Hand-over note, visit to a catering equipment maker

The customer sells kitchen machines from a catalogue, through dealers, to sushi takeaways, hotel kitchens and supermarkets. They want a countertop machine that forms nigiri rice balls, since forming by hand holds up the line at lunchtime. They plan 1,200 a year.

What it must do:
- Make balls of 16 to 22 g: 3,000 an hour normally, 4,800 in a rush.
- Hold 5.5 kg of cooked, vinegared rice, kept at 30 °C or more through a quiet 20 minutes.
- Press a ball with up to 50 N, as their hand trials needed. The cook sets weight and firmness at the front, without tools.
- Keep at least four finished balls free to pick up, and wait when nobody takes them.
- Each ball must fit a 70 x 32 mm tray cell.

Where it stands:
- On a 600 mm deep counter: at most 420 wide, 550 deep with the cord plugged in, and 650 high, so that staff can tip rice in.
- Two people carry it: 32 kg at most.
- 100 V outlet, detachable cord with an IEC C13 end, mean draw of 180 W at the normal rate.
- Steam, starch and vinegar all day. Everything that handles rice comes off without tools for washing every evening.
- No drive may run with a lid or cover off. IEC 60335-1 and 60335-2-64 apply, as do the food-contact rules.

Price: they aim at a works cost of 300,000 yen, with tooling spread over five years.

Their shop and suppliers: they assemble and wire in house, and have a machine shop and a sheet-metal shop. They buy from moulders, foundries, a forge, extruders, rubber and spring makers, platers, painters, 3D printing bureaus, gear cutters and board assemblers.

---

## What the lunch rush asks
At 4,800 an hour a ball has 0.75 s; at 3,000 it has 1.2 s. At 20 g each, 3,000 balls take 60 kg an hour, so 5.5 kg lasts five and a half minutes. The lid comes off about ten times an hour and needs a one-hand grip and a place to stand: a rack on the left side.

The load cases are 54 N of rice on hopper and rollers, 50 N on the ball, and a jammed paddle.

## Rice falls, balls go round
Rice falls from the hopper past two agitators, through three roller pairs and two combs, into a pocket of a turntable. Two steps on, a mould presses it. A ring cam then lifts the pocket's floor, so the ball stands free at the front.

| Choice | Taken | Alternative | Why it loses |
|---|---|---|---|
| Carrying balls | table with ten pockets | chain of pockets | fill, wait, press and four to pick make seven places; with the return run, 14 pockets and a chain to wash |
| Stepping | Geneva wheel | motor stopped by a sensor | the mould has 0.66 mm a side and reaches out to about 130 mm radius, so every stop must hold within 0.3° |
| Portioning | a strand, cut to length | weighing each portion | filling, settling and dropping must all fit in 0.75 s |
| Drives | six motors | one motor with cams | weight and firmness would need mechanical adjusters |
| Side and rear walls | sheet metal | mouldings | three more large tools for 1,200 machines a year, against the cost aim |

## An even strand, then a cut
The roller pairs leave gaps of 32, 24 and 20 mm, so the rice closes up gradually. The channel is 28 x 55 mm. A 20 mm feed gives 31 cm³, about 20 g at 0.65 g/cm³. Weight is set by the feed length.

The combs open to 34 mm, clear of the channel. Their teeth pass between one another and part the strand 6 mm above the table. Each is moved by a crank of 10 mm throw.

## Pressing at arm's length
The mould hangs 123 mm in front of its guide rods. The crank pushes 10 mm behind them, which tilts the carriage the same way. Over its 56 mm length that makes (50 x 123 + 100 x 10)/56 = 128 N at each end. At a friction of 0.2 that adds 51 N, so the crank must give about 100 N. The 4 mm stainless bracket sees 50 N x 53 mm on a 30 x 4 section: 33 MPa.

The die under the ball stands on an anvil in the cam tray, so the table doesn't carry the press. Firmness is set by where the crank reverses.

## Ten dies on one cam
The dies rise 24 mm on ramps of about 25°. At each stop five stand up. On the way down a ledge hooks each die's toe, because a sticky 10 g die may not fall by itself.

## Torque at each axis
All motors are 25 W, 24 V, in one 60 mm frame with built-in drivers and three ratios. One family serves the cost aim. Each gives 0.08 N m; 0.064 N m remains after gearing losses, times the ratio.

| Axis | Needs | Gets |
|---|---|---|
| Agitators | to stir 54 N of rice | 6.7 N m on the upper; all of it on the faster lower one is 3.3 N m/40 mm = 83 N |
| Upper rollers | 54 N | 6.3 N m/33 mm = 190 N |
| Middle and lower rollers | 54 N | 2.9 N m/18 mm = 160 N |
| Combs | 30 N each, estimate | 1.44 N m/10 mm = 144 N for both |
| Press | 100 N | 2.0 N m/13 mm = 155 N |
| Table | 3 N m, estimate | 5.3 N m in mid-step, where the Geneva helps least |

A jam on one upper paddle's tip is 6.7 N m/40 mm = 167 N. That bends its acetal arm to about 57 MPa, near the yield of about 65, so the arms must be thicker or the agitator motor's torque limit lower.

The gears are module 1. The gearboxes' shafts run in 6000 bearings in 10 mm aluminium plates. The worst bearing is an upper roller's front one in a jam: 190 x 118/38 = 590 N if the shaft's front end carries nothing. With two tooth forces of 136 N it is still under half the static rating of about 1,960 N.

## Materials and processes

| Pieces | Material | Process | What it asks |
|---|---|---|---|
| Apron, covers, deck, bulkhead | ABS | injection moulding | mostly 2.5 mm walls, draft from 0.5° |
| Hoppers, lid, roller plates, rollers, table, cam | PP | injection moulding | upper hopper and lid in two halves, welded |
| Dies, mould, agitators, combs, keepers | acetal | injection moulding | a side core for the die's fork |
| Yokes, carriage, press block | acetal | sawn and milled | plain blocks with straight bores |
| Side and rear panels | steel DC01 | laser, sides bent, powder coated | bare spots for earth |
| Base, shelf | aluminium 5052 | laser, shelf bent | fixings in the flat |
| Gear plates, bridge | aluminium 6061 | laser, then milled | only seats and holes are machined |
| Shafts, spindle | stainless 303 | turned, shafts ground | plain steps, and a milled square on the roller shafts |
| Gears | steel C45 | hobbed | a hub for the cross pin, set screw or bush |
| Geneva wheel, crescent | 450 HB wear steel | laser, then milled | stock left on working faces |
| Slide blocks | phosphor bronze | sawn, reamed | drawn flanks do the sliding |
| Bracket, lid rack | stainless 304 | laser, bent | open bends |

## Warmth and power
The upper hopper has two skins, welded shut round still air. A 40 W mat warms the lower hopper's sloping floor through a floating aluminium plate.

Six motors running all the time would take 6 x 1.5 A x 24 V = 216 W, over the limit before the heater. So all but the table's run only for part of the cycle.

The 320 W supply, touch screen, sensors, C14 inlet with filter and fuse, switches, seals and bearings are bought.

The press works on the right, so a latching emergency button sits left of the screen, where the free hand finds it. Without it a caught cook could only feel for the mains switch low on the right. It is in series with the lid and cover switches. Once that chain has opened, the controller keeps the motors still until Start is touched on the screen, so neither releasing the button nor closing the lid sets them going.

## Leads, assembly and washing
Supply and board stand behind the shelf's upright wall, away from the rice. Leads reach them through two grommets or round the wall's edges, and none crosses a moving joint.

The indexer goes on the base first, then apron, gearbox and shelf, side panels, bulkhead with control cover, deck and rear panel. The rear panel comes off for service, and slack in the inlet's leads lets it stand away.

For washing, lid, hoppers, agitators, cover, press head, rollers, combs, dies, table and cam come off by hand. Two L-shaped hand screws, a thumb screw and the table's grip are the only threads.

## Against the brief

| Target | Verdict |
|---|---|
| 16 to 22 g | to be tested with rice |
| 3,000 an hour | to be tested with rice; the drive speeds allow the 1.2 s cycle |
| 4,800 an hour | to be tested; the slowest full turn, the table driver's, takes 0.735 s of 0.75. In the table's 0.44 s rest, feeding takes 0.21 and shutting the combs 0.17. Opening them takes another 0.17, so it must begin while the table still turns; whether that, starts, stops and the ball's drop all fit must be worked out first, and faster ratios chosen if not |
| 5.5 kg | to be tested; about 9 litres at 0.65 g/cm³ is 5.9 kg, a thin margin |
| 30 °C for 20 minutes | to be tested |
| 50 N | met: 155 N available against 100 |
| Weight and firmness set at the front | met, on the touch screen |
| Four balls ready | met: five |
| Waits when balls stay | to be tested; a sensor watches the last place |
| Tray cell 70 x 32 | to be tested: the pocket is about 61 x 29 at its mouth, so a freed ball may spread by 3 mm at most |
| 420 x 550 x 650 | met: 363 x 498 x 584, with rack and plug |
| 32 kg | to be weighed; estimate 25 to 28 |
| 180 W at the normal rate | to be tested; estimate 170, and about 240 in a rush |
| Tool-free washing | met; the roller shafts stay and are wiped |
| Steam, starch, vinegar | not shown: the bulkhead's slots for press and combs are open toward blackened steel gears; wipers there or a rustproof finish must be settled, then tried in steam |
| No drive with lid or cover off | met with either taken off: four switches in series cut the motors. The cover has one low at its left and one high at its right, since the low one alone would miss a cover ajar at the right or the top. However a stiff cover stands ajar, one of these two corners gapes at least half as far as the widest; how far that is before the switch opens is to be tested. The second switch takes a catch magnet's place, so the hold of the other two is to be tested as well |
| Standards, food contact | missed: a finger can reach the moving mould through the ball's exit; the rest is to be tested |
| 300,000 yen | not costed; sheet panels and one motor family serve it, 27 moulded designs work against it |

Weak spots, all still open:
- The ball's exit is 62 mm wide and 26 mm high above the table. A finger can reach the mould through it. The driver limits only the torque, and near the bottom of the stroke the crank multiplies the force. This needs a risk assessment first. Over its whole stroke the mould must give way on a preloaded spring just above 50 N, and the exit needs a guard too unless a finger is shown to bear the force that is left. Still to be worked out are the spring's place between carriage and mould, a rate soft enough for 26 mm of travel, and a guard that lets a soft ball pass.
- The agitators' seats have no seals. Wet starch can creep to the couplings, so seals have to be drawn there.
- After a power cut the paddles may need turning by hand before the lower hopper lifts out. If a hand can't turn them against the 104:1 gearing, the drive needs a release.

To the buyer: the model that follows doesn't yet have the mould's spring and the exit's guard, which protect the cook's hands. Both hold up its release, and no machine should go into a kitchen before they are built in and tried.

design.py (build123d, millimetres) builds the pieces and their assembly, and ends with product, the parts list, where each made piece names the folder of its shop programs. Its other words: bodies: what moves as one, the first standing still; joins: how the copies of a body hold; joints: a tree, each at 0 in the pose drawn; after: joints that move first; lifts_off: kept on by its weight, or free to be pulled out; loops: pins that close a linkage; couples: gears, screws, belts and cables; followers: pushed along until they touch; cables: drawn only; order: each copy with the way it comes from, and how far; show: about six seconds of the product at work; pushed: stays until it is moved on; carries: the load of its use; yearly: how many are made in a year; spec: the ratings, loads, sizes and flows of such a product; drives: what moves each axis; tools: tool points with their payload. Part 1 of 4:

FILE: design.py
"""Countertop nigiri rice ball former. The origin lies on the floor under the turntable's centre."""

import functools
import math

from build123d import *


# ---- Body
HALF, SEAM_Y, REAR_Y, BASE_Z = 155, 125, 326, 10
WALL, DRAFT, LEAST_DRAFT = 2.5, 1, 0.6
PANEL_T, BASE_T, SHELF_T, PANEL_TOP = 1, 3, 2, 465
APRON_Z, APRON_NOSE_Z, APRON_BAND_Z, APRON_TAB_Z = 73, 17, 25, 112
APRON_FRONT, APRON_CORNER, APRON_RING, APRON_FLANK_Y = 147.5, 86, 146.5, 40
COVER_FRONT, COVER_BACK, COVER_SHOULDER_Z, COVER_Z, COVER_SLOPE, COVER_HEM_Z = 5.5, 112.5, 251, 293, 40, 125
COVER_PLAN = dict(bow=1500, knee=58, turn=55, corner=8)
NOTCH_X, NOTCH_Z, SLOT_X, SLOT_Z, SLOT_W, RIM = (71, 133), 145, 142.5, (163, 240), 7, 2.5
CONTROL_FRONT, CONTROL_Z, CHIN_Z, CHIN_Y = -1.5, 298, 333, 59
CONTROL_PLAN = dict(bow=1100, knee=75, turn=42, corner=6)
SCOOP_Z, SCOOP_DEPTH = (354, 442), 14
SCREEN_W, SCREEN_H, SCREEN_CUT, SCREEN_TILT, SCREEN_SILL_Z, SCREEN_RISE = 113, 74, (105, 66), 13, 342, 57
SWITCH_X, SWITCH_Y, SWITCH_Z, SWITCH_TILT, SWITCH_CUT = 95, 34, 318.5, 38, (13, 19.2)
STOP_X, STOP_Z, STOP_D, STOP_DEPTH = -95, 400, 16, 28
DECK_Z, DECK_RIM, DECK_T, DECK_WELL_Z, LUG_Y, LUG_H = 472, 10.5, 3, 452, (228, 280), 13
HOPPER_Z, HOPPER_SEAM_Z, FUNNEL_Z, SPOUT_Z, HOPPER_HOLE = 568, 565, (525, 459), 447, (-104, 104, 44, 258)
LID_Z, LID_SEAM_Z, LID_HALF, LID_BACK, TONGUE_INSET, TONGUE_H = 584, 577, 158.5, 325.5, 1.4, 1.2
RACK_Y, RACK_Z, RACK_X, RACK_FLARE, RACK_T = (125, 285), (190, 275, 215), -196, (6, 10), 2
RACK_SCREWS = [(144, 204), (267, 204)]
PORT_SCREWS, PORT_APEX = [(188, 227), (228, 227)], (208, 249)
PILLAR_X, PILLAR_Y, RECESS_Y = 96, 113, 143
BULKHEAD_SCREWS = [(s * 141, z) for s in (-1, 1) for z in (124, 257)]
CATCHES = [(s * 148, z) for s in (-1, 1) for z in (140, 274)]
WINDOW = (-107, 148)
TAB_SCREWS = [(-122, 135), (122, 135)]
DECK_SCREWS = [(s * 145, y) for s in (-1, 1) for y in (160, 290)]
SILL_SCREWS = [(s * 144, y) for s in (-1, 1) for y in (160, 290)]
REAR_SCREWS = [(s * 144, z) for s in (-1, 1) for z in (60, 240, 420)]
FEET = [(s * 118, y) for s in (-1, 1) for y in (-55, 150, 300)]

# ---- Turntable
TABLE_R, TABLE_FLANGE_R, TABLE_Z, TABLE_FOOT_Z = 135, 140, 119, 74
POCKETS, POCKET_R, POCKET_FLOOR_Z, TABLE_TURN, POCKET_LEAD = 10, 103, 85.5, 6, 0.5
POCKET = [(-30, -9, 10), (0, -16, 80), (30, -9, 10), (30, 9, 10), (0, 16, 80), (-30, 9, 10)]
GRIP_R, BOWL_R, BOWL_Z, GRIP_TURN = 54, 35, 101, 28
WELL_R, WELL_Z, COLLAR_R, HUB_Z = 126, 48, 35, 88
CAM_LOW_Z, LIFT, CAM_RISE, CAM_FALL, CAM_RETURN = 60, 24, (74.5, 105), (254, 283), (253.5, 280.3)  # degrees clockwise from the filling station
TRACK_R, TRACK_W, LEDGE_R, LEDGE_T, ANVIL, TRAY_R, TRAY_Z, GUARD_R = 100, 4, 94.6, 2.2, (87, 109), 124, 66, 121.7
DIE_H, STEM_X, STEM_W, STEM_T, STEM_GUIDE_Z, FORK_W, FORK_H, TOE_L, TOE_H = 36, -5, 20, 3, 66, 9, 8, 3.8, 2.8
DRAINS = [(-27, -20.5, -5, 5, 2), (10.5, 25, -7.5, 7.5, 3)]  # windows in each pocket's floor
PEG_R, PEG_ANGLES, PEG_H, HUB_PIN_R, HUB_R = 116, (26, 140, 230, 310), 5.5, 20, 25

# ---- Indexer under the turntable
GENEVA_CENTRES, GENEVA_Z, GENEVA_T, GENEVA_PIN, GENEVA_SLOT, LOCK_R = 102, 13, 6, 8, 8.5, 24
BRIDGE_Z, BRIDGE_T, INDEX_GEAR_Z, INDEX_MAGNET_R = 35, 8, 20, 41
BRIDGE_POSTS = [(0, -108), (-62, 88), (62, 88), (-44, 285), (44, 285)]
HOUSING_SCREW_R, WHEEL_SCREW_R, LOCK_SCREW_R, INDEX_DOWEL = 25, 14, 16, 4

# ---- Rollers, shutters and press
ROLLERS = {"upper": (49, 248, 66, 16), "middle": (30, 192, 36, 12), "lower": (21, 149, 22, 8)}  # x, z, diameter, ribs
CASE_FRONT_Y, CASE_JOINT_Y, CASE_BACK_Y, CASE_Z, CASE_BULGE = 73, 123, 133.5, (131, 292), 43.5
ROLLER_L, LATCH_X, LATCH_Z, LATCH_D, LATCH_LEG = 54.5, 67, 187, 5, 25
COMB_Z, SHUTTER_X, SHUTTER_Z, SHUTTER_THROW, COMB_PINS = 125, 30, 100, 10, (0, 12)
COMB_OVERLAP = 3  # how far each comb's tips pass the middle: they open to 34, past the 28 channel
SQUARE_W, SQUARE_D, TIP_D, TIP_Y = 7.5, 9.6, 7.4, 69  # the roller shafts' driving square, across flats and corners, and their front journal
PRESS_X, PRESS_Z, PRESS_THROW, PRESS_TURN, PRESS_STATION = 122, 199, 13, 57, 72
BLOCK_W, BLOCK_H, BLOCK_Y, BLOCK_PINS, MOULD_H, MOULD_DROP, BRACKET_T = 50, 73, (83, 112), 18, 28, 81, 4
YOKE_Y, YOKE_T, ROD_D, ROD_SPAN, ROD_DEPTH, HOLDER_T, HOLDER_PITCH = 147, 20, 8, 15, 7.5, 12, 10
YOKE_L, CARRIAGE_L, SHUTTER_GUIDE, PRESS_GUIDE, CRANK_PIN = 36, 56, 60, 43, 6
SLIDER_L, SLIDER_W, SLIDER_T, SLIDER_BORE = 14, 10, 6.4, 6.05

# ---- Gearing
MODULE, BACKLASH, PINION, LARGE, MEDIUM, SMALL = 1, 0.08, 20, 98, 60, 42
UPPER_TEETH, LOWER_TEETH = 104, 52  # the agitators run 1 : 2, so both coupling slots stand upright at every half turn of the upper one
SEAT_D, NOSE_D, DOWEL_GRIP = 10.01, 9.98, 0.02  # m5 under the bearings, which have C3 play; an easy fit beyond, and what a dowel's hole is reamed under size
SHAFT_D, CROSS_PIN, PLATE_T, GAP, GEAR_L, GEAR_W = 10, 3, 10, 30, 20, 8
BEARING_D, BEARING_W, BEARING_LIP_D, BEARING_BORE = 26, 8, 21, 26.01  # 6000: pressed on its shaft, and a sliding fit in the plate's H7 seat
MOTOR_PLATE_Y, SHELF_Z, GEAR_PLATE_HALF, AGITATOR_PLATE_X = 217, 304, 146, 106
MOTOR_W, MOTOR_HEAD, MOTOR_L, MOTOR_PILOT, MOTOR_BOLT_R, MOTOR_SHAFT = 60, 38, 88, 24, 35, 28
GEARBOX_SPACERS = [(s * 125, z) for s in (-1, 1) for z in (62, 285)]
AGITATOR_SPACERS = [(108, 388), (180, 324), (270, 405)]
GEAR_PLATE_FEET, AGITATOR_PLATE_FEET = (-105, 105), (200, 270)
BULKHEAD_DOWELS, BULKHEAD_DOWEL = [(-55, 215), (55, 215)], (6, 24)
SHELF_SCREWS = {"front": (-120, 72), "rear": (-120, 0)}

# ---- Lower hopper and agitators
LOWER_AGITATOR, AGITATOR_PINION, PADDLE_R, PADDLE_PITCH, CORE_W, CORE_L = (112, 345), (255, 340), 40, 26, 8, 173
JOURNALS = {-1: 15, 1: 18}  # the lower agitator's, left and right; the upper one lies end for end, and neither drops in the wrong way round
TROUGH_HALF, TROUGH_WALL = 72, 3
TROUGH = [(79, 293), (123, 293), (123.1, 295), (212, 361.7, 30), (228, 385, 30), (229.5, 455), (64.5, 455), (66, 322, 6), (78.8, 304, 6)]
HEATER_W, HEATER_L, HEATER_T, HEATER_ALONG, GASKET_W, GASKET_T, GASKET_FITTED = 124, 52, 2, 74, 4, 4, 2.8
HEATER_POCKET, HEATER_WINDOW, LEVEL_AT = (-64, 64, 162, 211), (-56, 56, 172, 203), (116, 308)
BAY_Z, BAY_INNER, BAY_OUTER, BAY_WALL, NICHE_W, KEEPER_CATCH, BUTTON_D = 302.5, 3.8, 5.8, 2, 27, (143.5, 405), 8
BAY_FOOT_X, BAY_FOOT_L, BAY_FOOT_Z, BAY_FOOT_LEAD = 76, 9, (308, 294), 15
LID_SENSORS, POST_Z, POST_D, POST_DRAFT, SLEEVE_T = [(0, 22), (0, 303)], 553, 19, 2, 1.8  # front and rear: however the lid is tipped, one magnet rises half as far or more
POST_COWLS = [(-15.5, 15.5, -15, 37.5, 8), (-15.5, 15.5, 287.5, 340, 8)]

# ---- Electrics
SHELF_Y = (172, 290)
BOARD_AT, BOARD_W, BOARD_H, BOARD_T, BOARD_HOLES = (88, 382), 116, 116, 1.6, [(x, y) for x in (-53, 0, 53) for y in (-30, 36)]
MOTOR_SOCKETS = {name: (46.5 - 18.6 * k, -49) for k, name in enumerate(("agitator motor", "upper roller motor", "lower roller motor", "press motor", "table motor", "shutter motor"))}
SOCKETS = {"supply": (47, 19), "heater": (51, -12), **{name: (x, 50) for name, x in (
    ("agitator", 42), ("guards", 28), ("product", 13), ("rice", 1), ("shutter", -11), ("screen", -23), ("indexer", -35), ("press", -46))}}
SUPPLY_AT, SUPPLY_SIZE, SUPPLY_HOLES, TERMINAL_W = (-60.5, 393), (179, 99, 30), (-39, 39), 14
GROMMETS = [(-45, 326), (-10, 326)]
INLET_AT, INLET_CUT, INLET_DEPTH, EARTH_AT, BOND_AT, CORD_D = (112, 36), (28.4, 33.4), 46, (80, 262), (72, 36), 7


def polar(r, angle, about=(0, 0)):
    return about[0] + r * math.cos(math.radians(angle)), about[1] + r * math.sin(math.radians(angle))


def bearing_to(a, b):
    return math.degrees(math.atan2(b[1] - a[1], b[0] - a[0]))


def lean(depth, angle):
    return depth * math.tan(math.radians(angle))


def centres(teeth, other):
    return MODULE * (teeth + other) / 2


def between(a, ra, b, rb):
    """The place ra from a and rb from b, on the left of the way from a to b."""
    d = math.dist(a, b)
    return polar(ra, bearing_to(a, b) + math.degrees(math.acos((ra**2 + d**2 - rb**2) / (2 * ra * d))), a)


def meshed(a, teeth, turn, b, other):
    """The turn of the gear at b that meshes with the gear at a."""
    way = bearing_to(a, b)
    return way + 180 + ((way - turn) * teeth / 360 + 0.5) % 1 * 360 / other


# ---- Places that follow from the sizes
STEP = 360 / POCKETS
CRANK_R, WHEEL_R = polar(GENEVA_CENTRES, STEP / 2)[::-1]
INDEX_DRIVER = (0, GENEVA_CENTRES)
INDEX_IDLER = (0, GENEVA_CENTRES + centres(LARGE, LARGE))
INDEX_PINION = (0, INDEX_IDLER[1] + centres(LARGE, PINION))
SLOT_PAST = STEP / 2 - TABLE_TURN
PIN_PAST = math.degrees(math.asin(GENEVA_CENTRES / CRANK_R * math.sin(math.radians(SLOT_PAST)))) - SLOT_PAST
TO_DWELL = 90 - STEP / 2 - PIN_PAST
ROLLER_AXES = {f"{name} {hand} roller": (s * x, z) for name, (x, z, _, _) in ROLLERS.items() for hand, s in (("left", -1), ("right", 1))}
GEARBOX_AXES = {**ROLLER_AXES, "left shutter crank": (-SHUTTER_X, SHUTTER_Z), "right shutter crank": (SHUTTER_X, SHUTTER_Z), "press crank": (PRESS_X, PRESS_Z)}
GEARBOX_MOTORS = {  # place and turn of the flange
    "upper roller motor": (polar(centres(LARGE, PINION), 195, GEARBOX_AXES["upper left roller"]), 0),
    "lower roller motor": (between(GEARBOX_AXES["lower left roller"], centres(SMALL, PINION), GEARBOX_AXES["middle left roller"], centres(MEDIUM, PINION)), -25),
    "shutter motor": ((SHUTTER_X + centres(MEDIUM, PINION), SHUTTER_Z), 90),
    "press motor": ((PRESS_X - centres(SMALL, PINION), PRESS_Z), 0)}
AGITATOR_SLOPE = 16 * 360 / (UPPER_TEETH + LOWER_TEETH)  # both coupling slots stand upright when parked
UPPER_AGITATOR = polar(centres(UPPER_TEETH, LOWER_TEETH), AGITATOR_SLOPE, LOWER_AGITATOR)
AGITATOR_AXES = {"upper agitator": UPPER_AGITATOR, "lower agitator": LOWER_AGITATOR,
                 "agitator idler": between(AGITATOR_PINION, centres(PINION, SMALL), UPPER_AGITATOR, centres(SMALL, UPPER_TEETH))}
SHAFT_PLATE_Y = MOTOR_PLATE_Y - GAP
GUIDE_Y = SHAFT_PLATE_Y - PLATE_T
CARRIAGE_Z = PRESS_Z + PRESS_THROW * math.cos(math.radians(PRESS_TURN))
MOULD_AT = polar(POCKET_R, 90 - PRESS_STATION)
MOULD_SCREWS = [polar(s * 15, 90 - PRESS_STATION, MOULD_AT) for s in (-1, 1)]
PEGS = [polar(PEG_R, a) for a in PEG_ANGLES]
HOUSING_SCREWS = [polar(HOUSING_SCREW_R, a) for a in (30, 150, 270)]
WHEEL_SCREWS = [polar(WHEEL_SCREW_R, a) for a in (0, 120, 240)]
LOCK_SCREWS = [polar(LOCK_SCREW_R, a) for a in (140, 220)]
WHEEL_DOWEL, LOCK_DOWELS = polar(WHEEL_SCREW_R, 60), [polar(LOCK_SCREW_R, a) for a in (98, 262)]
HOLDERS = [((s * (SHUTTER_GUIDE + HOLDER_T / 2), SHUTTER_Z), 90 * s) for s in (-1, 1)] + [((PRESS_X, PRESS_Z + s * (PRESS_GUIDE + HOLDER_T / 2)), 90 + 90 * s) for s in (-1, 1)]
HOLDER_SCREWS = [polar(s * HOLDER_PITCH / 2, turn, at) for at, turn in HOLDERS for s in (-1, 1)]
HALL_REACH = 19  # from a Hall switch's tip to its screw
GEARBOX_HALLS = [(polar(SHUTTER_THROW + 6.5 + HALL_REACH, 135, GEARBOX_AXES["left shutter crank"]), -45), (polar(PRESS_THROW + 6.5 + HALL_REACH, 225, GEARBOX_AXES["press crank"]), 45)]
AGITATOR_HALL = polar(13.5 + HALL_REACH, -45, LOWER_AGITATOR), 135
INDEX_HALL = (INDEX_MAGNET_R - 3 + HALL_REACH, GENEVA_CENTRES)
STOP_TURN = 270 + math.degrees(math.asin(STOP_X / CONTROL_PLAN["bow"]))
STOP = Plane((*polar(CONTROL_PLAN["bow"], STOP_TURN, (0, CONTROL_FRONT + CONTROL_PLAN["bow"])), STOP_Z), (0, 0, 1), (*polar(1, STOP_TURN), 0))  # square to the bowed front, beside the screen
SCREEN = Plane((0, CONTROL_FRONT, SCREEN_SILL_Z), (1, 0, 0), (0, *polar(1, 180 - SCREEN_TILT))).shift_origin((0, *polar(SCREEN_RISE, 90 - SCREEN_TILT, (CONTROL_FRONT, SCREEN_SILL_Z))))


def motor_bolts(at, turn=0):
    return [polar(MOTOR_BOLT_R, turn + 45 + 90 * k, at) for k in range(4)]


# ---- Planes and outlines
def level(z):
    return Plane.XY.offset(z)


def facing(y):
    """Upright at y, looking at the operator: sketches run in x and z."""
    return Plane.XZ.offset(-y)


def flank(x):
    """Upright at x, looking to the right: sketches run in y and z."""
    return Plane.YZ.offset(x)


def dish(x):
    """The floor of a switch dish under the control cover's chin."""
    return Plane((x, SWITCH_Y, SWITCH_Z), (1, 0, 0), (0, *polar(1, 180 + SWITCH_TILT)))


def outline(points, plane=Plane.XY, inset=0):
    """A face through corners (u, v) or (u, v, radius), with its edges moved in by inset."""
    if sum(a[0] * b[1] - b[0] * a[1] for a, b in zip(points, [*points[1:], points[0]])) < 0:
        points = points[::-1]
    corners, edges = [], []
    for before, here, after in zip([points[-1], *points], points, [*points[1:], points[0]]):
        p = Vector(*here[:2])
        a, b = (p - Vector(*before[:2])).normalized(), (Vector(*after[:2]) - p).normalized()
        turn = math.atan2(a.cross(b).Z, a.dot(b))
        left = Vector(-a.Y - b.Y, a.X + b.X).normalized()
        p += left * (inset / math.cos(turn / 2))
        r = max(here[2] - math.copysign(1, turn) * inset, 0.3) if len(here) > 2 and here[2] else 0
        run = r * abs(math.tan(turn / 2))
        corners.append((p - a * run, p + left * math.copysign(r / math.cos(turn / 2) - r, turn), p + b * run, r))
    for (start, middle, end, r), following in zip(corners, [*corners[1:], corners[0]]):
        if r:
            edges.append(Edge.make_three_point_arc(start, middle, end))
        if (following[0] - end).length > 1e-6:
            edges.append(Edge.make_line(end, following[0]))
    return plane * Face(Wire(edges))


def box(u0, u1, v0, v1, r=0):
    return [(u0, v0, r), (u1, v0, r), (u1, v1, r), (u0, v1, r)]


def pad(at, w, h, r=0):
    return box(at[0] - w / 2, at[0] + w / 2, at[1] - h / 2, at[1] + h / 2, r)


def mirrored(points):
    return [(-p[0], *p[1:]) for p in points[::-1]]


def both_sides(points):
    return [*points, *mirrored(points)]


def handed(points, s):
    return points if s > 0 else mirrored(points)


def tapered(points, plane, depth, draft=DRAFT, inset=0):
    """Two sections for a loft that narrows by its draft as it leaves the plane."""
    return [outline(points, plane, inset), outline(points, plane.offset(depth), inset + lean(abs(depth), draft))]


def circles(plane, places, d):
    return [plane * Pos(*at) * Face(Wire.make_circle(d / 2)) for at in places]


def posts(plane, places, d, depth, draft=DRAFT):
    """Round bosses or cored holes that narrow by their draft as they leave the plane."""
    return [Solid.make_cone(d / 2, d / 2 - lean(abs(depth), draft), abs(depth), Plane(plane.from_local_coords(at), plane.x_dir, plane.z_dir * math.copysign(1, depth))) for at in places]


def turned(points):
    """Half the section of a round piece: corners (radius, z)."""
    return outline(points, Plane.XZ)


def sector(points, angles):
    """Part of a ring with this section, between two angles clockwise from the filling station."""
    return Rot(0, 0, 90 - angles[1]) * Solid.revolve(turned(points), angles[1] - angles[0], Axis.Z)


def strip(path, t, r, plane):
    """The edge of a bent sheet: path is one face, the thickness t lies on its left, r is the inside radius."""
    near, far = [], []
    for k, here in enumerate(path):
        a = (Vector(*here) - Vector(*path[k - 1])).normalized() if k else None
        b = (Vector(*path[k + 1]) - Vector(*here)).normalized() if k < len(path) - 1 else a
        a = b if a is None else a
        turn = math.atan2(a.cross(b).Z, a.dot(b))
        across = Vector(*here) + Vector(-a.Y - b.Y, a.X + b.X).normalized() * (t / math.cos(turn / 2))
        radii = (0, 0) if abs(turn) < 1e-9 else (r + t, r) if turn > 0 else (r, r + t)
        near.append((*here, radii[0]))
        far.append((across.X, across.Y, radii[1]))
    return outline(near + far[::-1], plane)


def bowed(z, half, front, back, bow, knee, turn, corner, inset=0, draft=0, rear=0):
    """The body's plan at height z: a bowed front, a knee, a small corner, and a side that reaches half at back."""
    sin, cos = lambda a: math.sin(math.radians(a)), lambda a: math.cos(math.radians(a))
    reach = half - lean(back - front - 30, draft) - knee * sin(turn) - corner * (cos(draft) - sin(turn))
    first = math.degrees(math.asin(reach / (bow - knee)))
    x, y, arcs = 0, front + inset, []
    for r, a, b in ((bow - inset, 0, first), (knee - inset, first, turn), (corner - inset, turn, 90 - draft)):
        arcs.append([(x + r * (sin(c) - sin(a)), y + r * (cos(a) - cos(c)), z) for c in (a, (a + b) / 2, b)])
        x, y, _ = arcs[-1][-1]
    r, x_back = rear and rear - inset, x + lean(back - inset - y, draft)
    heel = [(x_back, back - inset - r, z), (x_back - r + r * cos(45), back - inset - r + r * cos(45), z), (x_back - r, back - inset, z)]
    flip = lambda points: [(-p[0], *p[1:]) for p in points[::-1]]
    right = [*arcs[1:], [arcs[2][2], heel[0]], *([heel] if rear else [])]
    runs = [[flip(arcs[0])[0], arcs[0][0], arcs[0][2]], *right, [heel[2], flip(heel)[0]], *(flip(run) for run in right[::-1])]
    return Face(Wire([Edge.make_three_point_arc(*run) if len(run) == 3 else Edge.make_line(*run) for run in runs]))


def at_height(part, z):
    return part.edges().filter_by(lambda e: abs(e.bounding_box().min.Z - z) < 0.01 and abs(e.bounding_box().max.Z - z) < 0.01)


# ---- Apron
def apron_plan(z, flared, inset, back):
    """Round under the table, flared to a rounded square at the foot."""
    reach, points = HALF - inset, []
    for k in range(-14, 15):
        a = abs(k) * 6
        if flared:
            ux, uy = polar(1, a)[::-1]
            cx, cy = HALF - APRON_CORNER, APRON_FRONT - APRON_CORNER
            along = cx * ux + cy * uy
            r = along + math.sqrt((APRON_CORNER - inset) ** 2 - cx**2 - cy**2 + along**2) if 24 < a < 69 else (APRON_FRONT - inset) / uy if a < 45 else reach / ux
        else:
            r = APRON_RING - inset + 3 * max(a - 48, 0) ** 2 / 36**2
        points.append((*polar(r, 6 * k - 90), z))
    reach -= 0 if flared else 0.75
    ends = [(s * reach, APRON_FLANK_Y, z) for s in (-1, 1)]
    front = Edge.make_spline([ends[0], *points, ends[1]], [(0, -16, 0), (0, 16, 0)], parameters=[-17.5, *range(-14, 15), 17.5], scale=False)
    corners = [ends[1], (reach, back, z), (-reach, back, z), ends[0]]
    return Face(Wire([front, *(Edge.make_line(a, b) for a, b in zip(corners, corners[1:]))]))


@functools.cache
def apron_body(wall=0):
    back, top = SEAM_Y + 40 * bool(wall), APRON_Z - wall
    with BuildPart() as p:
        loft([apron_plan(BASE_Z - 5 - 15 * bool(wall), True, wall - 0.05 - 0.2 * bool(wall), back), apron_plan(APRON_BAND_Z, True, wall + 0.17, back),
              apron_plan(top - 3 + wall / 2, False, wall, back), apron_plan(top - 0.9 + wall / 5, False, wall + 1, back), apron_plan(top, False, 3.2 + wall / 2, back)], ruled=True)
    return p.part


def apron_well(wall=0):
    """The well for the lift cam, round the drip collar."""
    top = APRON_Z + 6
    return turned([(COLLAR_R - wall, top), (COLLAR_R + 0.8 - wall, WELL_Z - 1.2 * wall, 2 + wall), (WELL_R - 0.8 + wall, WELL_Z - 1.2 * wall, 2 + wall), (WELL_R + wall, top)])


def under_apron():
    """The apron's edge rises toward the operator."""
    return outline([(-200, APRON_NOSE_Z), (-60, APRON_NOSE_Z), (SEAM_Y, BASE_Z + 0.3), (200, BASE_Z + 0.3), (200, -40), (-200, -40)], flank(-200))


def make_apron():
    with BuildPart() as p:
        add(apron_body())
        add(apron_body(WALL), mode=Mode.SUBTRACT)
        extrude(under_apron(), 400, mode=Mode.SUBTRACT)
        extrude(outline(box(-PILLAR_X - 8, PILLAR_X + 8, SEAM_Y - 5, RECESS_Y + WALL), level(APRON_Z - WALL)), WALL)
        with BuildPart():  # the well
            revolve(apron_well(WALL), Axis.Z)
            split(bisect_by=level(APRON_Z - 1), keep=Keep.BOTTOM)
        revolve(apron_well(), Axis.Z, mode=Mode.SUBTRACT)
        extrude(circles(level(APRON_Z - WALL), [(0, 0)], 2 * COLLAR_R - 4.6), WALL, mode=Mode.SUBTRACT)
        revolve(turned([(13, APRON_Z + 1), (COLLAR_R - WALL + 0.1, APRON_Z + 1), (COLLAR_R - WALL + 0.25, APRON_Z - 4), (COLLAR_R + 0.1, APRON_Z - 4), (COLLAR_R - 0.1, APRON_Z + 3.5, 2), (13, APRON_Z + 3.5)]), Axis.Z)
        for s in (-1, 1):  # tabs that carry the side seam up to the bulkhead
            loft(tapered(handed(box(HALF - 3.9, HALF - 0.9, PILLAR_Y, SEAM_Y - 0.3), s), level(APRON_Z - 2), APRON_TAB_Z - APRON_Z + 2, LEAST_DRAFT), ruled=True)
        add(sector([(GUARD_R, WELL_Z - 2), (GUARD_R + 0.35, BASE_Z + 0.5), (GUARD_R + 1.85, BASE_Z + 0.5), (GUARD_R + 2.2, WELL_Z - 2)], (72, 288)))  # a skirt down to the base keeps fingers from the indexer
        extrude(circles(level(WELL_Z), PEGS, 5.5), -4, mode=Mode.SUBTRACT)
    return p.part


# ---- Mechanism cover
@functools.cache
def cover_body(wall=0):
    back, top = COVER_BACK + 10 * bool(wall), COVER_Z - wall
    run = lambda z: COVER_FRONT + (z - COVER_SHOULDER_Z + wall / math.cos(math.radians(COVER_SLOPE))) / lean(1, COVER_SLOPE)
    bow = lambda z: level(z) * Pos(0, run(z) + COVER_PLAN["bow"]) * Rot(0, 0, 90) * Face(Wire.make_circle(COVER_PLAN["bow"]))
    with BuildPart() as p:
        extrude(bowed(40, HALF + lean(back - COVER_BACK, LEAST_DRAFT), COVER_FRONT, back + wall, **COVER_PLAN, inset=wall, draft=LEAST_DRAFT), 270)
        add(Solid.extrude(bow(30), (0, run(320) - run(30), 290)), mode=Mode.INTERSECT)
        extrude(outline([(-10, top - lean(COVER_BACK + 10, LEAST_DRAFT)), (COVER_BACK + 30, top + lean(30, LEAST_DRAFT)), (COVER_BACK + 30, 330), (-10, 330)], flank(-200)), 400, mode=Mode.SUBTRACT)
        slope = p.faces().filter_by(lambda f: 0.5 < f.normal_at().Z < 0.9)[0]
        fillet(slope.edges(), 5.5 - wall)
    return p.part


def cover_windows():
    """The two notches that the balls pass, with the room for the table below them, and the two slots."""
    x0, x1 = NOTCH_X
    table = [(x0, COVER_HEM_Z), (x0, NOTCH_Z, 5), (x1, NOTCH_Z, 4), (x1, TABLE_Z + 2.5), (TABLE_R + 2, TABLE_Z + 2.5), (TABLE_R + 2.5, TABLE_FOOT_Z + 6), (TABLE_FLANGE_R + 3, TABLE_FOOT_Z + 6),
             (TABLE_FLANGE_R + 3, APRON_Z + 1.1), (HALF + 9, APRON_Z + 1.1), (HALF + 9, 20)]
    return [both_sides(table)] + [box(s * SLOT_X - SLOT_W / 2, s * SLOT_X + SLOT_W / 2, *SLOT_Z, 1) for s in (-1, 1)]


def window_sections(window):
    return tapered(window, facing(-2), -COVER_BACK - 2, LEAST_DRAFT) if len(window) > 4 else tapered(window, facing(10), -30, LEAST_DRAFT)


def cover_mouth():
    """The lower hopper's way through the top"""
    return tapered(box(-100, 100, COVER_Z - 6, COVER_Z + 9), facing(69), -50, -LEAST_DRAFT)


def make_mechanism_cover():
    with BuildPart() as p:
        add(cover_body())
        with BuildPart():  # rims round the notches and slots
            for s in (-1, 1):
                loft(tapered(handed(box(NOTCH_X[0] - 3.4, NOTCH_X[1] + 3.4, TABLE_Z + 3.5, NOTCH_Z + 3.4, 7), s), facing(40), 42, LEAST_DRAFT), ruled=True)
                loft(tapered(box(s * SLOT_X - SLOT_W / 2 - 3.2, s * SLOT_X + SLOT_W / 2 + 3.2, SLOT_Z[0] - 3.4, SLOT_Z[1] + 3.4, 3), facing(45), 40, LEAST_DRAFT), ruled=True)
            extrude(bowed(100, HALF, COVER_FRONT - 1.5, COVER_BACK, **COVER_PLAN, draft=LEAST_DRAFT), 150, mode=Mode.INTERSECT)
        loft(tapered(box(-100, 100, COVER_Z - 2, COVER_Z + 3), facing(69), RIM), ruled=True)
        add(cover_body(WALL), mode=Mode.SUBTRACT)
        with BuildPart():  # pairs of ribs that seat the magnets
            for x, z in CATCHES:
                for s in (-1, 1):
                    loft(tapered(pad((x + math.copysign(2, x), z + s * 4.3), 11, 2), facing(PILLAR_Y - 3), 95, -0.5), ruled=True)
            add(cover_body(1.2), mode=Mode.INTERSECT)
            add(posts(facing(PILLAR_Y - 3), CATCHES, 8.12, 3, 0.5), mode=Mode.SUBTRACT)
        for window in cover_windows():
            loft(window_sections(window), ruled=True, mode=Mode.SUBTRACT)
        loft(cover_mouth(), ruled=True, mode=Mode.SUBTRACT)
    return p.part


# ---- Control cover
def screen_recess(wall=0):
    top = (441 - SCREEN_SILL_Z) / math.cos(math.radians(SCREEN_TILT)) - SCREEN_RISE
    return tapered([(-72, -64, 3), (72, -64, 3), (65, top, 3), (-65, top, 3)], SCREEN.offset(-wall), 32, -21, -0.7 * wall)


def switch_dish(s, wall=0):
    """Its top wall lies along the mould's pull"""
    floor, side = dish(s * SWITCH_X).offset(-wall), 12.5 + lean(20, 20)
    return [outline(box(-12.5, 12.5, -24, 12.5, 2), floor, -0.7 * wall), outline(box(-side, side, -11.5 - side, 12.5 + lean(20, SWITCH_TILT + 2), 2), floor.offset(20), -0.7 * wall)]


@functools.cache
def control_body(wall=0):
    back, top, (low, high) = SEAM_Y + 30 * bool(wall), DECK_Z - DECK_T - 0.5 + 20 * bool(wall), SCOOP_Z
    half = HALF + lean(back - SEAM_Y, LEAST_DRAFT)
    plan = lambda z, back_by=0: bowed(z, half - back_by / 30, CONTROL_FRONT + back_by, back + wall, **CONTROL_PLAN, inset=wall, draft=LEAST_DRAFT)
    chin = lambda z, y: bowed(z, half - 0.5, y, back + wall, bow=1800, knee=45, turn=42, corner=10, inset=wall, draft=LEAST_DRAFT)
    waist = both_sides([(100, -9), (147, 20, 38), (147.8, 64, 17), (190, 124), (190, 190)])
    with BuildPart() as p:
        loft([chin(CONTROL_Z - 1.5 + wall, CHIN_Y + 2.5 - 0.7 * wall), *(plan(CHIN_Z + rise + k * wall, back_by) for rise, k, back_by in ((-1.8, 0.75, 3.2), (0.6, 0.45, 0.8), (3.5, 0.15, 0))), plan(top + 3)], ruled=True)
        extrude(outline([(-10, CONTROL_Z + wall + lean(RECESS_Y + 10, LEAST_DRAFT)), (RECESS_Y + 30, CONTROL_Z + wall - lean(30, LEAST_DRAFT)), (RECESS_Y + 30, top + lean(48, LEAST_DRAFT)), (-10, top - lean(135, LEAST_DRAFT))], flank(-200)), 400, mode=Mode.INTERSECT)
        rings = [(280, -SCOOP_DEPTH), (low - SCOOP_DEPTH - 0.4 * wall, -SCOOP_DEPTH), (low - 0.4 * wall, 0), (high + 0.4 * wall, 0), (high + SCOOP_DEPTH + 0.4 * wall, -SCOOP_DEPTH), (520, -SCOOP_DEPTH)]
        blend_rim = lambda r: wall or fillet(p.edges(Select.NEW), r)
        with BuildPart(mode=Mode.INTERSECT) as scoops:
            loft([outline(waist, level(z), out + wall) for z, out in rings], ruled=True)
            fillet([e for z, _ in rings[2:4] for e in at_height(scoops, z) if abs(e.center().X) > 100 and e.center().Y < 110], 5)
        blend_rim(3)
        with BuildPart(mode=Mode.SUBTRACT) as recess:
            loft(screen_recess(wall), ruled=True)
            fillet(recess.faces().sort_by_distance(SCREEN.origin)[0].edges(), 2.9)
        blend_rim(4)
        for s in (-1, 1):
            loft(switch_dish(s, wall), ruled=True, mode=Mode.SUBTRACT)
            blend_rim(2.5)
    return p.part


def control_mouth():
    """The lower hopper's way through the floor"""
    return tapered(box(-80, 80, CONTROL_Z - 5, CONTROL_Z + 9), facing(71), -60, -LEAST_DRAFT)


def control_shell():
    with BuildPart() as p:
        add(control_body())
        add(control_body(WALL), mode=Mode.SUBTRACT)
        for s in (-1, 1):  # tabs on the bulkhead
            extrude(outline([(SEAM_Y - 9, CONTROL_Z + 0.4), (SEAM_Y + 2, CONTROL_Z), (RECESS_Y, CONTROL_Z), (RECESS_Y, CONTROL_Z + WALL), (SEAM_Y + 2, CONTROL_Z + WALL), (SEAM_Y - 9, CONTROL_Z + WALL + lean(27, LEAST_DRAFT))], flank(s * TAB_SCREWS[1][0] - 15)), 30)
            for x, way in ((-15, -1), (15, 1)):
                extrude(outline([(s * TAB_SCREWS[1][0] + x + dx, y) for dx, y in ((0.01 * way, SEAM_Y), (-0.3 * way, RECESS_Y + 1), (way, RECESS_Y + 1), (way, SEAM_Y))], level(CONTROL_Z - 1)), 6, mode=Mode.SUBTRACT)
        loft(control_mouth(), ruled=True, mode=Mode.SUBTRACT)
        extrude(outline(pad((0, 0.3), SCREEN_CUT[0], SCREEN_CUT[1] + 0.6), SCREEN), 4, dir=(0, 1, 0), mode=Mode.SUBTRACT)
        extrude(outline(pad((0, 0), *SWITCH_CUT), dish(SWITCH_X)), -WALL, mode=Mode.SUBTRACT)  # 13 x 19 rocker cut-out
        extrude(circles(STOP, [(0, 0)], STOP_D + 0.6), 4, dir=(0, 1, 0), mode=Mode.SUBTRACT)  # for the stop button, along the mould's pull
    return p.part


def make_control_cover():
    with BuildPart() as p:
        add(control_shell())
        extrude(circles(level(CONTROL_Z - 1), TAB_SCREWS, 4.5), 6, mode=Mode.SUBTRACT)
    return p.part


# ---- Deck, upper hopper and lid
def deck_plan(z, inset=0):
    return bowed(z, HALF + 2.8, CONTROL_FRONT - 2.8, REAR_Y + 2.8, bow=1103, knee=78, turn=42, corner=8.8, inset=inset, rear=4)


def deck_well(wall=0):
    return tapered(box(-99, 99, 55, 240, 8), level(DECK_WELL_Z - wall), DECK_Z - DECK_WELL_Z + wall + (-1 if wall else 1), -35, -0.5 * wall)


def niche(at, wall=0):
    """The room for an agitator's ends, across the bay."""
    reach, low, top = CORE_L / 2 + 1 + wall, at[1] - NICHE_W, TROUGH_Z + 2 if not wall else DECK_WELL_Z - 1
    with BuildPart() as p:
        extrude(outline(seat(at, NICHE_W / 2 + wall), flank(-100)), 200)
        extrude(outline(both_sides([(reach - lean(NICHE_W, LEAST_DRAFT), low), (reach + lean(top - at[1], LEAST_DRAFT), top)]), facing(0)), -300, mode=Mode.INTERSECT)
    return p.part


def heater_pocket(wall=0):
    """The heater's recess in the bay's sloping floor."""
    with BuildPart() as p:
        loft(tapered(box(*HEATER_POCKET), level(305), 70, -DRAFT, -wall), ruled=True)
        split(bisect_by=HEATER.offset(HEATER_T + GASKET_FITTED + wall), keep=Keep.BOTTOM)
    return p.part


def heater_window():
    return tapered(box(*HEATER_WINDOW), level(310), 60, -LEAST_DRAFT)


def make_deck():
    edge_y, (root, toe) = RECESS_Y + WALL / 2, BAY_FOOT_Z
    with BuildPart() as p:
        loft([deck_plan(DECK_Z - DECK_RIM), deck_plan(DECK_Z, 0.2)], ruled=True)
        loft([deck_plan(DECK_Z - DECK_RIM, 2.2), deck_plan(DECK_Z - DECK_T, 2.4)], ruled=True, mode=Mode.SUBTRACT)
        for s in (-1, 1):  # lugs that keep the hopper in line
            loft(tapered(handed(box(HALF - 0.6, HALF + 2.5, *LUG_Y), s), level(DECK_Z), LUG_H), ruled=True)
        loft(deck_well(DECK_T), ruled=True)  # the well that the lower hopper hangs in
        loft(deck_well(), ruled=True, mode=Mode.SUBTRACT)
        with BuildPart():  # the bay, which shuts off drives and mains while the lower hopper is out
            add(trough_body(BAY_OUTER))
            extrude(outline(box(-HALF, HALF, 0, REAR_Y), level(BAY_Z)), DECK_WELL_Z - 1 - BAY_Z, mode=Mode.INTERSECT)
        with BuildPart():  # two notched feet stand astride the bulkhead's top edge and carry the filled bay
            for s in (-1, 1):
                loft(tapered(pad((s * BAY_FOOT_X, edge_y), BAY_WALL, BAY_FOOT_L), level(root), toe - root, LEAST_DRAFT), ruled=True)
            loft(tapered(pad((0, edge_y), 2 * HALF, WALL + 0.2), level(CONTROL_Z + 0.1), toe - root, -BAY_FOOT_LEAD), ruled=True, mode=Mode.SUBTRACT)
        for y, z in (LOWER_AGITATOR, UPPER_AGITATOR):
            with BuildPart():  # closed niches; the right one saddles its coupling, which fills what is left
                add(niche((y, z), BAY_WALL))
                extrude(outline(box(y - NICHE_W, y + NICHE_W, z - NICHE_W, z), flank(0)), 100, mode=Mode.SUBTRACT)
                extrude(circles(flank(0), [(y, z)], COUPLING_D + 1.4), 100, mode=Mode.SUBTRACT)
        add(heater_pocket(BAY_WALL))
        add([trough_body(BAY_INNER), niche(LOWER_AGITATOR), niche(UPPER_AGITATOR), heater_pocket()], mode=Mode.SUBTRACT)
        loft(heater_window(), ruled=True, mode=Mode.SUBTRACT)  # shut by the heater plate and its gasket
        add(posts(level(DECK_Z), LID_SENSORS, POST_D, POST_Z - DECK_Z, POST_DRAFT))  # these carry the lid's switches
        add(posts(level(DECK_Z - DECK_T), LID_SENSORS, POST_D - 5.1, POST_Z - 2 - DECK_Z + DECK_T, POST_DRAFT), mode=Mode.SUBTRACT)
        add(posts(level(DECK_Z - DECK_T), DECK_SCREWS, 14.4, PANEL_TOP - DECK_Z + DECK_T))  # screw cups
        add(posts(level(DECK_Z), DECK_SCREWS, 10, PANEL_TOP + WALL - DECK_Z), mode=Mode.SUBTRACT)
        extrude(circles(level(PANEL_TOP), DECK_SCREWS, 4.5), WALL, mode=Mode.SUBTRACT)
    return p.part


def hopper_plan(z, inset=0):
    up = (z - DECK_Z) / (HOPPER_Z - DECK_Z)
    return bowed(z, 153 + 4.5 * up, 3.5 - 2 * up, 318 + 6 * up, bow=1100, knee=80, turn=45, corner=16, inset=inset, rear=18)


def funnel_mouth(z, inset=0):
    return bowed(z, 69.5, 68, 226, bow=1100, knee=30, turn=45, corner=12, inset=inset, rear=14)


def post_sleeves(wall=0):
    return posts(level(DECK_Z), LID_SENSORS, POST_D + 2 + 2 * wall, POST_Z + 0.8 + wall - DECK_Z, POST_DRAFT)


def make_hopper_shell():
    with BuildPart() as p:
        loft([hopper_plan(DECK_Z), hopper_plan(HOPPER_SEAM_Z)], ruled=True)
        fillet(at_height(p, DECK_Z), 3)
        loft([hopper_plan(DECK_Z + WALL, WALL), hopper_plan(HOPPER_SEAM_Z, WALL)], ruled=True, mode=Mode.SUBTRACT)
        extrude(outline(box(*HOPPER_HOLE, 20), level(DECK_Z)), WALL, mode=Mode.SUBTRACT)  # the liner's way through
        add(post_sleeves(SLEEVE_T))  # blind sleeves over the deck's posts
        add(post_sleeves(), mode=Mode.SUBTRACT)
    return p.part


def post_cowls(inset):
    """They cover the sleeves inside the hopper."""
    return [tapered(box(*cowl), level(480), POST_Z + 5.8 - inset - 480, 1.5, inset) for cowl in POST_COWLS]


def make_hopper_liner():
    """The inner skin, which keeps the rice warm. It is welded to the shell at its rim and at its skirt, so the room between them is sealed"""
    (high, low), floor = FUNNEL_Z, level(DECK_Z + WALL)
    with BuildPart() as p:
        loft([funnel_mouth(SPOUT_Z, 0.4), funnel_mouth(low - 1.2), hopper_plan(high - 1.2, WALL + 1.2), hopper_plan(HOPPER_SEAM_Z, WALL + 0.2)], ruled=True)
        extrude(hopper_plan(HOPPER_SEAM_Z, -0.4), HOPPER_Z - HOPPER_SEAM_Z)
        with BuildPart():  # the skirt
            loft(tapered(box(*HOPPER_HOLE, 20), floor, 30, -LEAST_DRAFT, -2.1), ruled=True)
            loft(tapered(box(*HOPPER_HOLE, 20), floor, 30, LEAST_DRAFT, -0.1), ruled=True, mode=Mode.SUBTRACT)
        with BuildPart(mode=Mode.SUBTRACT):
            loft([funnel_mouth(SPOUT_Z, WALL + 0.4), funnel_mouth(low, WALL), hopper_plan(high, 2 * WALL + 1.2), hopper_plan(HOPPER_Z, 2 * WALL + 0.2)], ruled=True)
            for cowl in post_cowls(0):
                loft(cowl, ruled=True, mode=Mode.SUBTRACT)
        for cowl in post_cowls(WALL):
            loft(cowl, ruled=True, mode=Mode.SUBTRACT)
    return p.part


def lid_plan(z, inset=0):
    return bowed(z, LID_HALF, 0, LID_BACK, bow=1100, knee=81, turn=45, corner=17, inset=inset, rear=19)


LID_HOLLOWS = [pad((0, 163 + s * 25), 90, 30, 10) for s in (-1, 1)]  # finger hollows either side of a bar
LID_MAGNET_Z = HOPPER_Z - 7 + WALL
LID_NICKS = [handed(box(LID_HALF - 3, LID_HALF + 9, *span, 2), s) for s in (-1, 1) for span in ((135, 208), (240, 300))]


def make_lid_top():
    with BuildPart() as p:
        loft([lid_plan(LID_SEAM_Z), lid_plan(LID_Z, 0.4)], ruled=True)
        fillet(at_height(p, LID_Z), 3)
        loft([lid_plan(LID_SEAM_Z, WALL), lid_plan(LID_Z - WALL, WALL + 0.6)], ruled=True, mode=Mode.SUBTRACT)
        extrude(lid_plan(LID_SEAM_Z, TONGUE_INSET - 0.1), TONGUE_H + 0.2, mode=Mode.SUBTRACT)  # rebate for the tongue
        for at in LID_SENSORS:  # these keep the magnets in their cups
            loft(tapered(pad(at, 7, 1.6), level(LID_Z - WALL), LID_MAGNET_Z + 3.2 - LID_Z + WALL, LEAST_DRAFT), ruled=True)
        for hollow in LID_HOLLOWS:
            loft(tapered(hollow, level(LID_Z - 1), -16, 8, -WALL), ruled=True)
            loft(tapered(hollow, level(LID_Z), -14.5, 8), ruled=True, mode=Mode.SUBTRACT)
    return p.part


def make_lid_bottom():
    with BuildPart() as p:
        loft([lid_plan(HOPPER_Z, 0.4), lid_plan(LID_SEAM_Z)], ruled=True)
        fillet(at_height(p, HOPPER_Z), 2.5)
        loft([lid_plan(HOPPER_Z - 7, 8.2), lid_plan(HOPPER_Z, 7.4)], ruled=True)  # the plug in the hopper's mouth
        extrude(lid_plan(LID_SEAM_Z, TONGUE_INSET), TONGUE_H)  # the tongue that locates the halves for welding
        with BuildPart(mode=Mode.SUBTRACT):
            loft([lid_plan(HOPPER_Z + WALL, WALL + 0.4), lid_plan(LID_SEAM_Z + TONGUE_H, WALL)], ruled=True)
            loft([lid_plan(HOPPER_Z - 7 + WALL, 8.2 + WALL), lid_plan(HOPPER_Z + WALL, 7.4 + WALL)], ruled=True)
            for nick in LID_NICKS:
                loft(tapered(nick, level(HOPPER_Z), 4.5 + WALL, 3, -WALL), ruled=True, mode=Mode.SUBTRACT)
        for nick in LID_NICKS:
            loft(tapered(nick, level(HOPPER_Z), 4.5, 3), ruled=True, mode=Mode.SUBTRACT)
        extrude(circles(level(LID_MAGNET_Z), LID_SENSORS, 11.3), 3)  # cups for the magnets
        extrude(circles(level(LID_MAGNET_Z), LID_SENSORS, 8.3), 3, mode=Mode.SUBTRACT)
    return p.part


# ---- Turntable and what it carries
def shifted(points, dx):
    return [(p[0] + dx, *p[1:]) for p in points]


def make_turntable():
    height, pocket, stem = TABLE_Z - TABLE_FOOT_Z, shifted(POCKET, POCKET_R), (POCKET_R + STEM_X, 0)
    around = lambda shapes: [Rot(0, 0, k * STEP) * shape for k in range(POCKETS) for shape in shapes]
    with BuildPart() as tube:
        loft(tapered(pocket, level(TABLE_Z - 1), POCKET_FLOOR_Z - TABLE_Z + 1, LEAST_DRAFT, -2.2), ruled=True)
        loft(tapered(box(TABLE_R - 9, TABLE_R - 1.2, -11.5, 11.5), level(TABLE_Z - 1), POCKET_FLOOR_Z - TABLE_Z + 1, LEAST_DRAFT), ruled=True)
        loft(tapered(box(TABLE_R - 5, TABLE_R - 1.5, -11, 11), level(POCKET_FLOOR_Z), TABLE_FOOT_Z + 3.5 - POCKET_FLOOR_Z, LEAST_DRAFT), ruled=True)  # backs the flutes
        split(bisect_by=flank(TABLE_R - 1), keep=Keep.BOTTOM)
        loft(tapered(pad(stem, STEM_W + 5, STEM_T + 5.4, 1.5), level(POCKET_FLOOR_Z), STEM_GUIDE_Z - POCKET_FLOOR_Z, LEAST_DRAFT), ruled=True)  # two legs guide the die's stem either side of the cam
        loft(tapered(pad(stem, FORK_W + 0.6, 20), level(POCKET_FLOOR_Z), STEM_GUIDE_Z - POCKET_FLOOR_Z, -LEAST_DRAFT), ruled=True, mode=Mode.SUBTRACT)
    with BuildPart() as hollow:
        loft([outline(pocket, level(TABLE_Z), -POCKET_LEAD), *tapered(pocket, level(TABLE_Z - 2 * POCKET_LEAD), POCKET_FLOOR_Z + WALL - TABLE_Z + 2 * POCKET_LEAD, LEAST_DRAFT)], ruled=True)
        loft(tapered(pad(stem, STEM_W + 0.2, STEM_T + 0.5), level(POCKET_FLOOR_Z + WALL), STEM_GUIDE_Z - POCKET_FLOOR_Z - WALL, -0.5), ruled=True)  # for the die's stem
        for drain in DRAINS:  # crumbs fall through to the cam's tray
            extrude(outline(shifted(box(*drain), POCKET_R), level(POCKET_FLOOR_Z)), WALL)
    with BuildPart() as flute:
        revolve(turned([(0, TABLE_FOOT_Z + 6), (3.7, TABLE_FOOT_Z + 6, 3.5), (4.2, TABLE_Z + 1), (0, TABLE_Z + 1)]), Axis.Z)
    with BuildPart() as p:
        revolve(turned([(7.6, HUB_Z), (GRIP_R + 2.5, HUB_Z, 4), (GRIP_R + 3.1, TABLE_Z - 3), (TABLE_R - WALL, TABLE_Z - 3), (TABLE_R - WALL + lean(height, DRAFT), TABLE_FOOT_Z), (TABLE_FLANGE_R, TABLE_FOOT_Z),
                        (TABLE_FLANGE_R - 0.1, TABLE_FOOT_Z + 2.5, 1), (TABLE_R + lean(height - 3, DRAFT), TABLE_FOOT_Z + 3.2, 1), (TABLE_R, TABLE_Z, 1.2), (GRIP_R + 0.7, TABLE_Z, 1), (GRIP_R + 0.1, HUB_Z + 3, 2), (7.6, HUB_Z + 3)]), Axis.Z)
        add(around([tube.part]))
        add(around([hollow.part]), mode=Mode.SUBTRACT)
        add(around([Pos(TABLE_R + 1.9, s * 8.6) * flute.part for s in (-1, 1)]), mode=Mode.SUBTRACT)
        with BuildSketch(level(HUB_Z)), PolarLocations(HUB_PIN_R, 2):  # close slots on the hub's dowels
            SlotCenterToCenter(0.6, 6.1)
        extrude(amount=3, mode=Mode.SUBTRACT)
    return p.part

def make_centre_grip():
    bar = lambda inset: outline([(-6, BOWL_Z - 6), (6, BOWL_Z - 6), (4.2, TABLE_Z - 4, 3.5), (-4.2, TABLE_Z - 4, 3.5)], flank(-BOWL_R - 5), inset)
    bowl = lambda out: turned([(0, BOWL_Z - out), (BOWL_R - 3 + out, BOWL_Z - out, 12 + out), (BOWL_R + out, TABLE_Z - 1), (0, TABLE_Z - 1)])
    with BuildPart() as p:
        revolve(turned([(0, BOWL_Z - WALL), (BOWL_R - 3 + WALL, BOWL_Z - WALL, 14.5), (BOWL_R + WALL, TABLE_Z - WALL), (GRIP_R - WALL - 0.2, TABLE_Z - WALL), (GRIP_R - WALL, TABLE_Z - 10), (GRIP_R, TABLE_Z - 10),
                        (GRIP_R - 0.2, TABLE_Z, 1.5), (BOWL_R, TABLE_Z, 2), (BOWL_R - 3, BOWL_Z, 12), (0, BOWL_Z)]), Axis.Z)
        with BuildPart():
            extrude(bar(0), 2 * BOWL_R + 10)
            revolve(bowl(1), Axis.Z, mode=Mode.INTERSECT)
        add(posts(level(BOWL_Z - 1), [(0, 0)], 15, HUB_Z + 5 - BOWL_Z))  # boss for the M8 insert
        revolve(turned([(12.8, BOWL_Z - 1), (13, HUB_Z + 3), (15, HUB_Z + 3), (15.2, BOWL_Z - 1)]), Axis.Z)  # the ring that clamps the table
        with BuildPart(mode=Mode.SUBTRACT):  # the bar is cored from below
            for x0, x1 in ((-BOWL_R + 3.8, -7.5), (-3.6, 3.6), (7.5, BOWL_R - 3.8)):
                loft(tapered(box(x0, x1, -3.6 if x0 * x1 > 0 else -2.6, 3.6 if x0 * x1 > 0 else 2.6), level(HUB_Z + 2), 25), ruled=True)
            extrude(outline([(-4.4, HUB_Z), (4.4, HUB_Z), (2, TABLE_Z - 6.5), (-2, TABLE_Z - 6.5)], flank(-BOWL_R)), 2 * BOWL_R, mode=Mode.INTERSECT)
        extrude(circles(level(HUB_Z + 4), [(0, 0)], 8.92), 8.5, mode=Mode.SUBTRACT)
    return p.part


SADDLE = [(-30, 8.5), (-24, 3.2), (-17, 0), (-9, 1.8), (0, 3.6), (9, 1.8), (16, 0), (22, 3), (30, 10)]


def under(drop):
    """The die's side view, up to its saddle less drop."""
    curve = Edge.make_spline([(x, DIE_H + z - drop) for x, z in SADDLE])
    corners = [curve @ 1, (30, -FORK_H - 1), (-30, -FORK_H - 1), curve @ 0]
    return facing(15) * Face(Wire([curve, *(Edge.make_line(a, b) for a, b in zip(corners, corners[1:]))]))


def fork_gap(reach=2):
    """The stem straddles the cam's track. Its crotch and its toe are bevelled on the leading side, for the ramp and the return ledge."""
    x0, x1, toe = STEM_X - FORK_W / 2, STEM_X + FORK_W / 2, TOE_H - FORK_H
    gap = lambda y, flare: outline([(x0, flare), (x1, flare), (x1, -FORK_H - 1), (x0 + TOE_L, -FORK_H - 1), (x0 + TOE_L, toe - flare), (x0, toe - flare)], facing(y))
    return [gap(reach, 0), gap(0, 0), gap(-reach, lean(reach, 30))]


def make_lower_die():
    """The crotch of its stem lies at z = 0; x points out from the table's centre. The stem is off centre, so the die enters its pocket one way only."""
    plan = [(-29, -5, 5), (-14, -12.3, 25), (2, -13.4, 80), (25, -9.4, 1), (25, 9.4, 1), (2, 13.4, 80), (-14, 12.3, 25), (-29, 5, 5)]
    web = DIE_H - 5.5
    with BuildPart() as p:
        extrude(under(0), 30, dir=(0, -1, 0))
        extrude(under(2.6), 30, dir=(0, -1, 0), mode=Mode.SUBTRACT)
        loft(tapered(plan, level(DIE_H + 11), -17), ruled=True, mode=Mode.INTERSECT)
        with BuildPart():  # web, cross ribs and stem
            loft(tapered(box(-27, 24.5, -1.2, 1.2), level(DIE_H + 9), web - DIE_H - 9, LEAST_DRAFT), ruled=True)
            for x in (-9, 11):
                loft(tapered(box(x - 1.1, x + 1.1, -11.3, 11.3), level(DIE_H + 9), web - DIE_H - 9, LEAST_DRAFT), ruled=True)
            loft(tapered(pad((STEM_X, 0), STEM_W + 0.1, STEM_T + 0.4), level(DIE_H + 9), -DIE_H - 9 - FORK_H, 0.5), ruled=True)
            extrude(under(1.3), 30, dir=(0, -1, 0), mode=Mode.INTERSECT)
        fillet(at_height(p, -FORK_H).filter_by(Axis.X), 0.4)
        loft(fork_gap(), ruled=True, mode=Mode.SUBTRACT)
    return p.part


RAMPS = [CAM_RISE, CAM_FALL[::-1]]  # each from its foot to its top


def ramp_half(low, high):
    return polar(TRACK_R, (high - low) / 2)[1]


def over_ramp(low, high, drop=0):
    """All that lies above a ramp, or above a face drop below it."""
    half, foot, top = ramp_half(low, high), CAM_LOW_Z - drop, CAM_LOW_Z + LIFT - drop
    across = Plane((0, 0, 0), (*polar(1, 180 - (low + high) / 2), 0), (*polar(1, 90 - (low + high) / 2), 0))
    return Solid.extrude(outline([(half * 1.3, foot), (half, foot, 12), (-half, top, 12), (-half * 1.3, top), (-half * 1.3, top + 6), (half * 1.3, top + 6)], across), across.z_dir * (TRACK_R + 30))


def die_lift(angle):
    """How high a die stands at this angle clockwise from the filling station: on a ramp its crotch rides on the track's higher edge."""
    for low, high in RAMPS:
        if min(low, high) < angle < max(low, high):
            half, off = ramp_half(low, high), angle - (low + high) / 2
            along = [polar(r, -off)[1] + polar(y, off)[0] for r in (TRACK_R - 1.8, TRACK_R + 1.8) for y in (0, 1.3)]
            return max(LIFT * (half - s) / (2 * half) for s in along)
    return LIFT * (CAM_RISE[1] <= angle <= CAM_FALL[0])


def under_ledge():
    """The window below the return ledge."""
    return sector([(LEDGE_R - 0.8, WELL_Z - 1), (TRACK_R - 1.3, WELL_Z - 1), (TRACK_R - 1.7, CAM_LOW_Z + LIFT), (LEDGE_R - 0.4, CAM_LOW_Z + LIFT)], CAM_RETURN).cut(over_ramp(*RAMPS[1], LEDGE_T))


def peg_caps(wall=0):
    """Blind caps over the apron's screws. The first, by the press, is narrow and keeps the cam from turning; the others have room for heat and shrinkage."""
    sections = [tapered(pad((PEG_R, 0), 10.4, 10.4 if k else 8.9, 4.3), level(WELL_Z), PEG_H + wall, DRAFT, -wall) for k in range(len(PEG_ANGLES))]
    return [Rot(0, 0, a) * Solid.make_loft([face.outer_wire() for face in pair], True) for a, pair in zip(PEG_ANGLES, sections)]


def tray(wall=0):
    """The section of the cam's tray, whose inner rim is centred on the drip collar."""
    inner, flare = COLLAR_R + 1.1 + wall, lean(TRAY_Z - WELL_Z, DRAFT)
    return turned([(inner - flare, TRAY_Z), (inner, WELL_Z + wall, max(2.5 - wall, 1)), (TRAY_R - wall, WELL_Z + wall, max(2.5 - wall, 1)), (TRAY_R - wall + flare, TRAY_Z)])


def make_lift_cam():
    """A drip tray that lifts out for washing. Its ring track is low for filling and pressing and high across the front; a ledge along the fall hooks the dies' toes and draws them down"""
    top, floor, (r0, r1) = CAM_LOW_Z + LIFT, WELL_Z + WALL, ANVIL
    with BuildPart() as p:
        revolve(tray(), Axis.Z)
        revolve(tray(WALL), Axis.Z, mode=Mode.SUBTRACT)
        with BuildPart():  # the track and its ledge
            revolve(turned([(TRACK_R + s * (TRACK_W / 2 - narrow), z) for s, narrow, z in ((-1, 0, floor), (1, 0, floor), (1, 0.35, top), (-1, 0.35, top))]), Axis.Z)
            add(sector([(LEDGE_R, floor), (TRACK_R, floor), (TRACK_R, top), (LEDGE_R, top)], CAM_RETURN))
            extrude(outline([(0, 0), *(polar(2 * TRAY_R, 90 - a) for a in (CAM_FALL[1] + 2, 320, 0, 40, CAM_RISE[0] - 2))], level(CAM_LOW_Z)), LIFT + 1, mode=Mode.SUBTRACT)
            add([over_ramp(*ramp) for ramp in RAMPS], mode=Mode.SUBTRACT)
        add(sector(box(LEDGE_R - 2.8, TRACK_R, floor, floor + 1), (CAM_RETURN[0] - 1.2, CAM_RETURN[1] + 1.2)))  # a kerb round the window
        add(under_ledge(), mode=Mode.SUBTRACT)
        station = Plane((*polar(r0, 90 - PRESS_STATION), 0), (*polar(1, 180 - PRESS_STATION), 0), (*polar(1, 90 - PRESS_STATION), 0))
        extrude(outline(both_sides([(8, floor), (3, CAM_LOW_Z - FORK_H)]), station), r1 - r0, dir=station.z_dir)  # the anvil under both prongs takes the press's force
        add(peg_caps(1.8))
        add(peg_caps(), mode=Mode.SUBTRACT)
    return p.part


# ---- Bulkhead
def bulkhead_body(wall=0):
    """The two pillars and the recessed wall between them."""
    back = RECESS_Y + WALL + 5 * bool(wall)
    plan = both_sides([(PILLAR_X - 0.6, RECESS_Y, 5), (PILLAR_X, PILLAR_Y, 7), (HALF - 0.15, PILLAR_Y, 1), (HALF + lean(back - SEAM_Y, LEAST_DRAFT), back + wall)])
    with BuildPart() as p:
        extrude(outline(plan, level(APRON_Z - 9), wall), 250)
        loft(tapered(box(-200, 200, APRON_Z + 0.1 - 30 * bool(wall), CONTROL_Z + lean(back - RECESS_Y, LEAST_DRAFT) - wall), facing(back), 45, LEAST_DRAFT), ruled=True, mode=Mode.INTERSECT)
    return p.part


LATCHES, NOSE_OUTSIDE = [(-LATCH_X, LATCH_Z), (LATCH_X, LATCH_Z)], 13.7
SENSOR_SCREWS = [(WINDOW[0], WINDOW[1] + s * 19) for s in (-1, 1)]
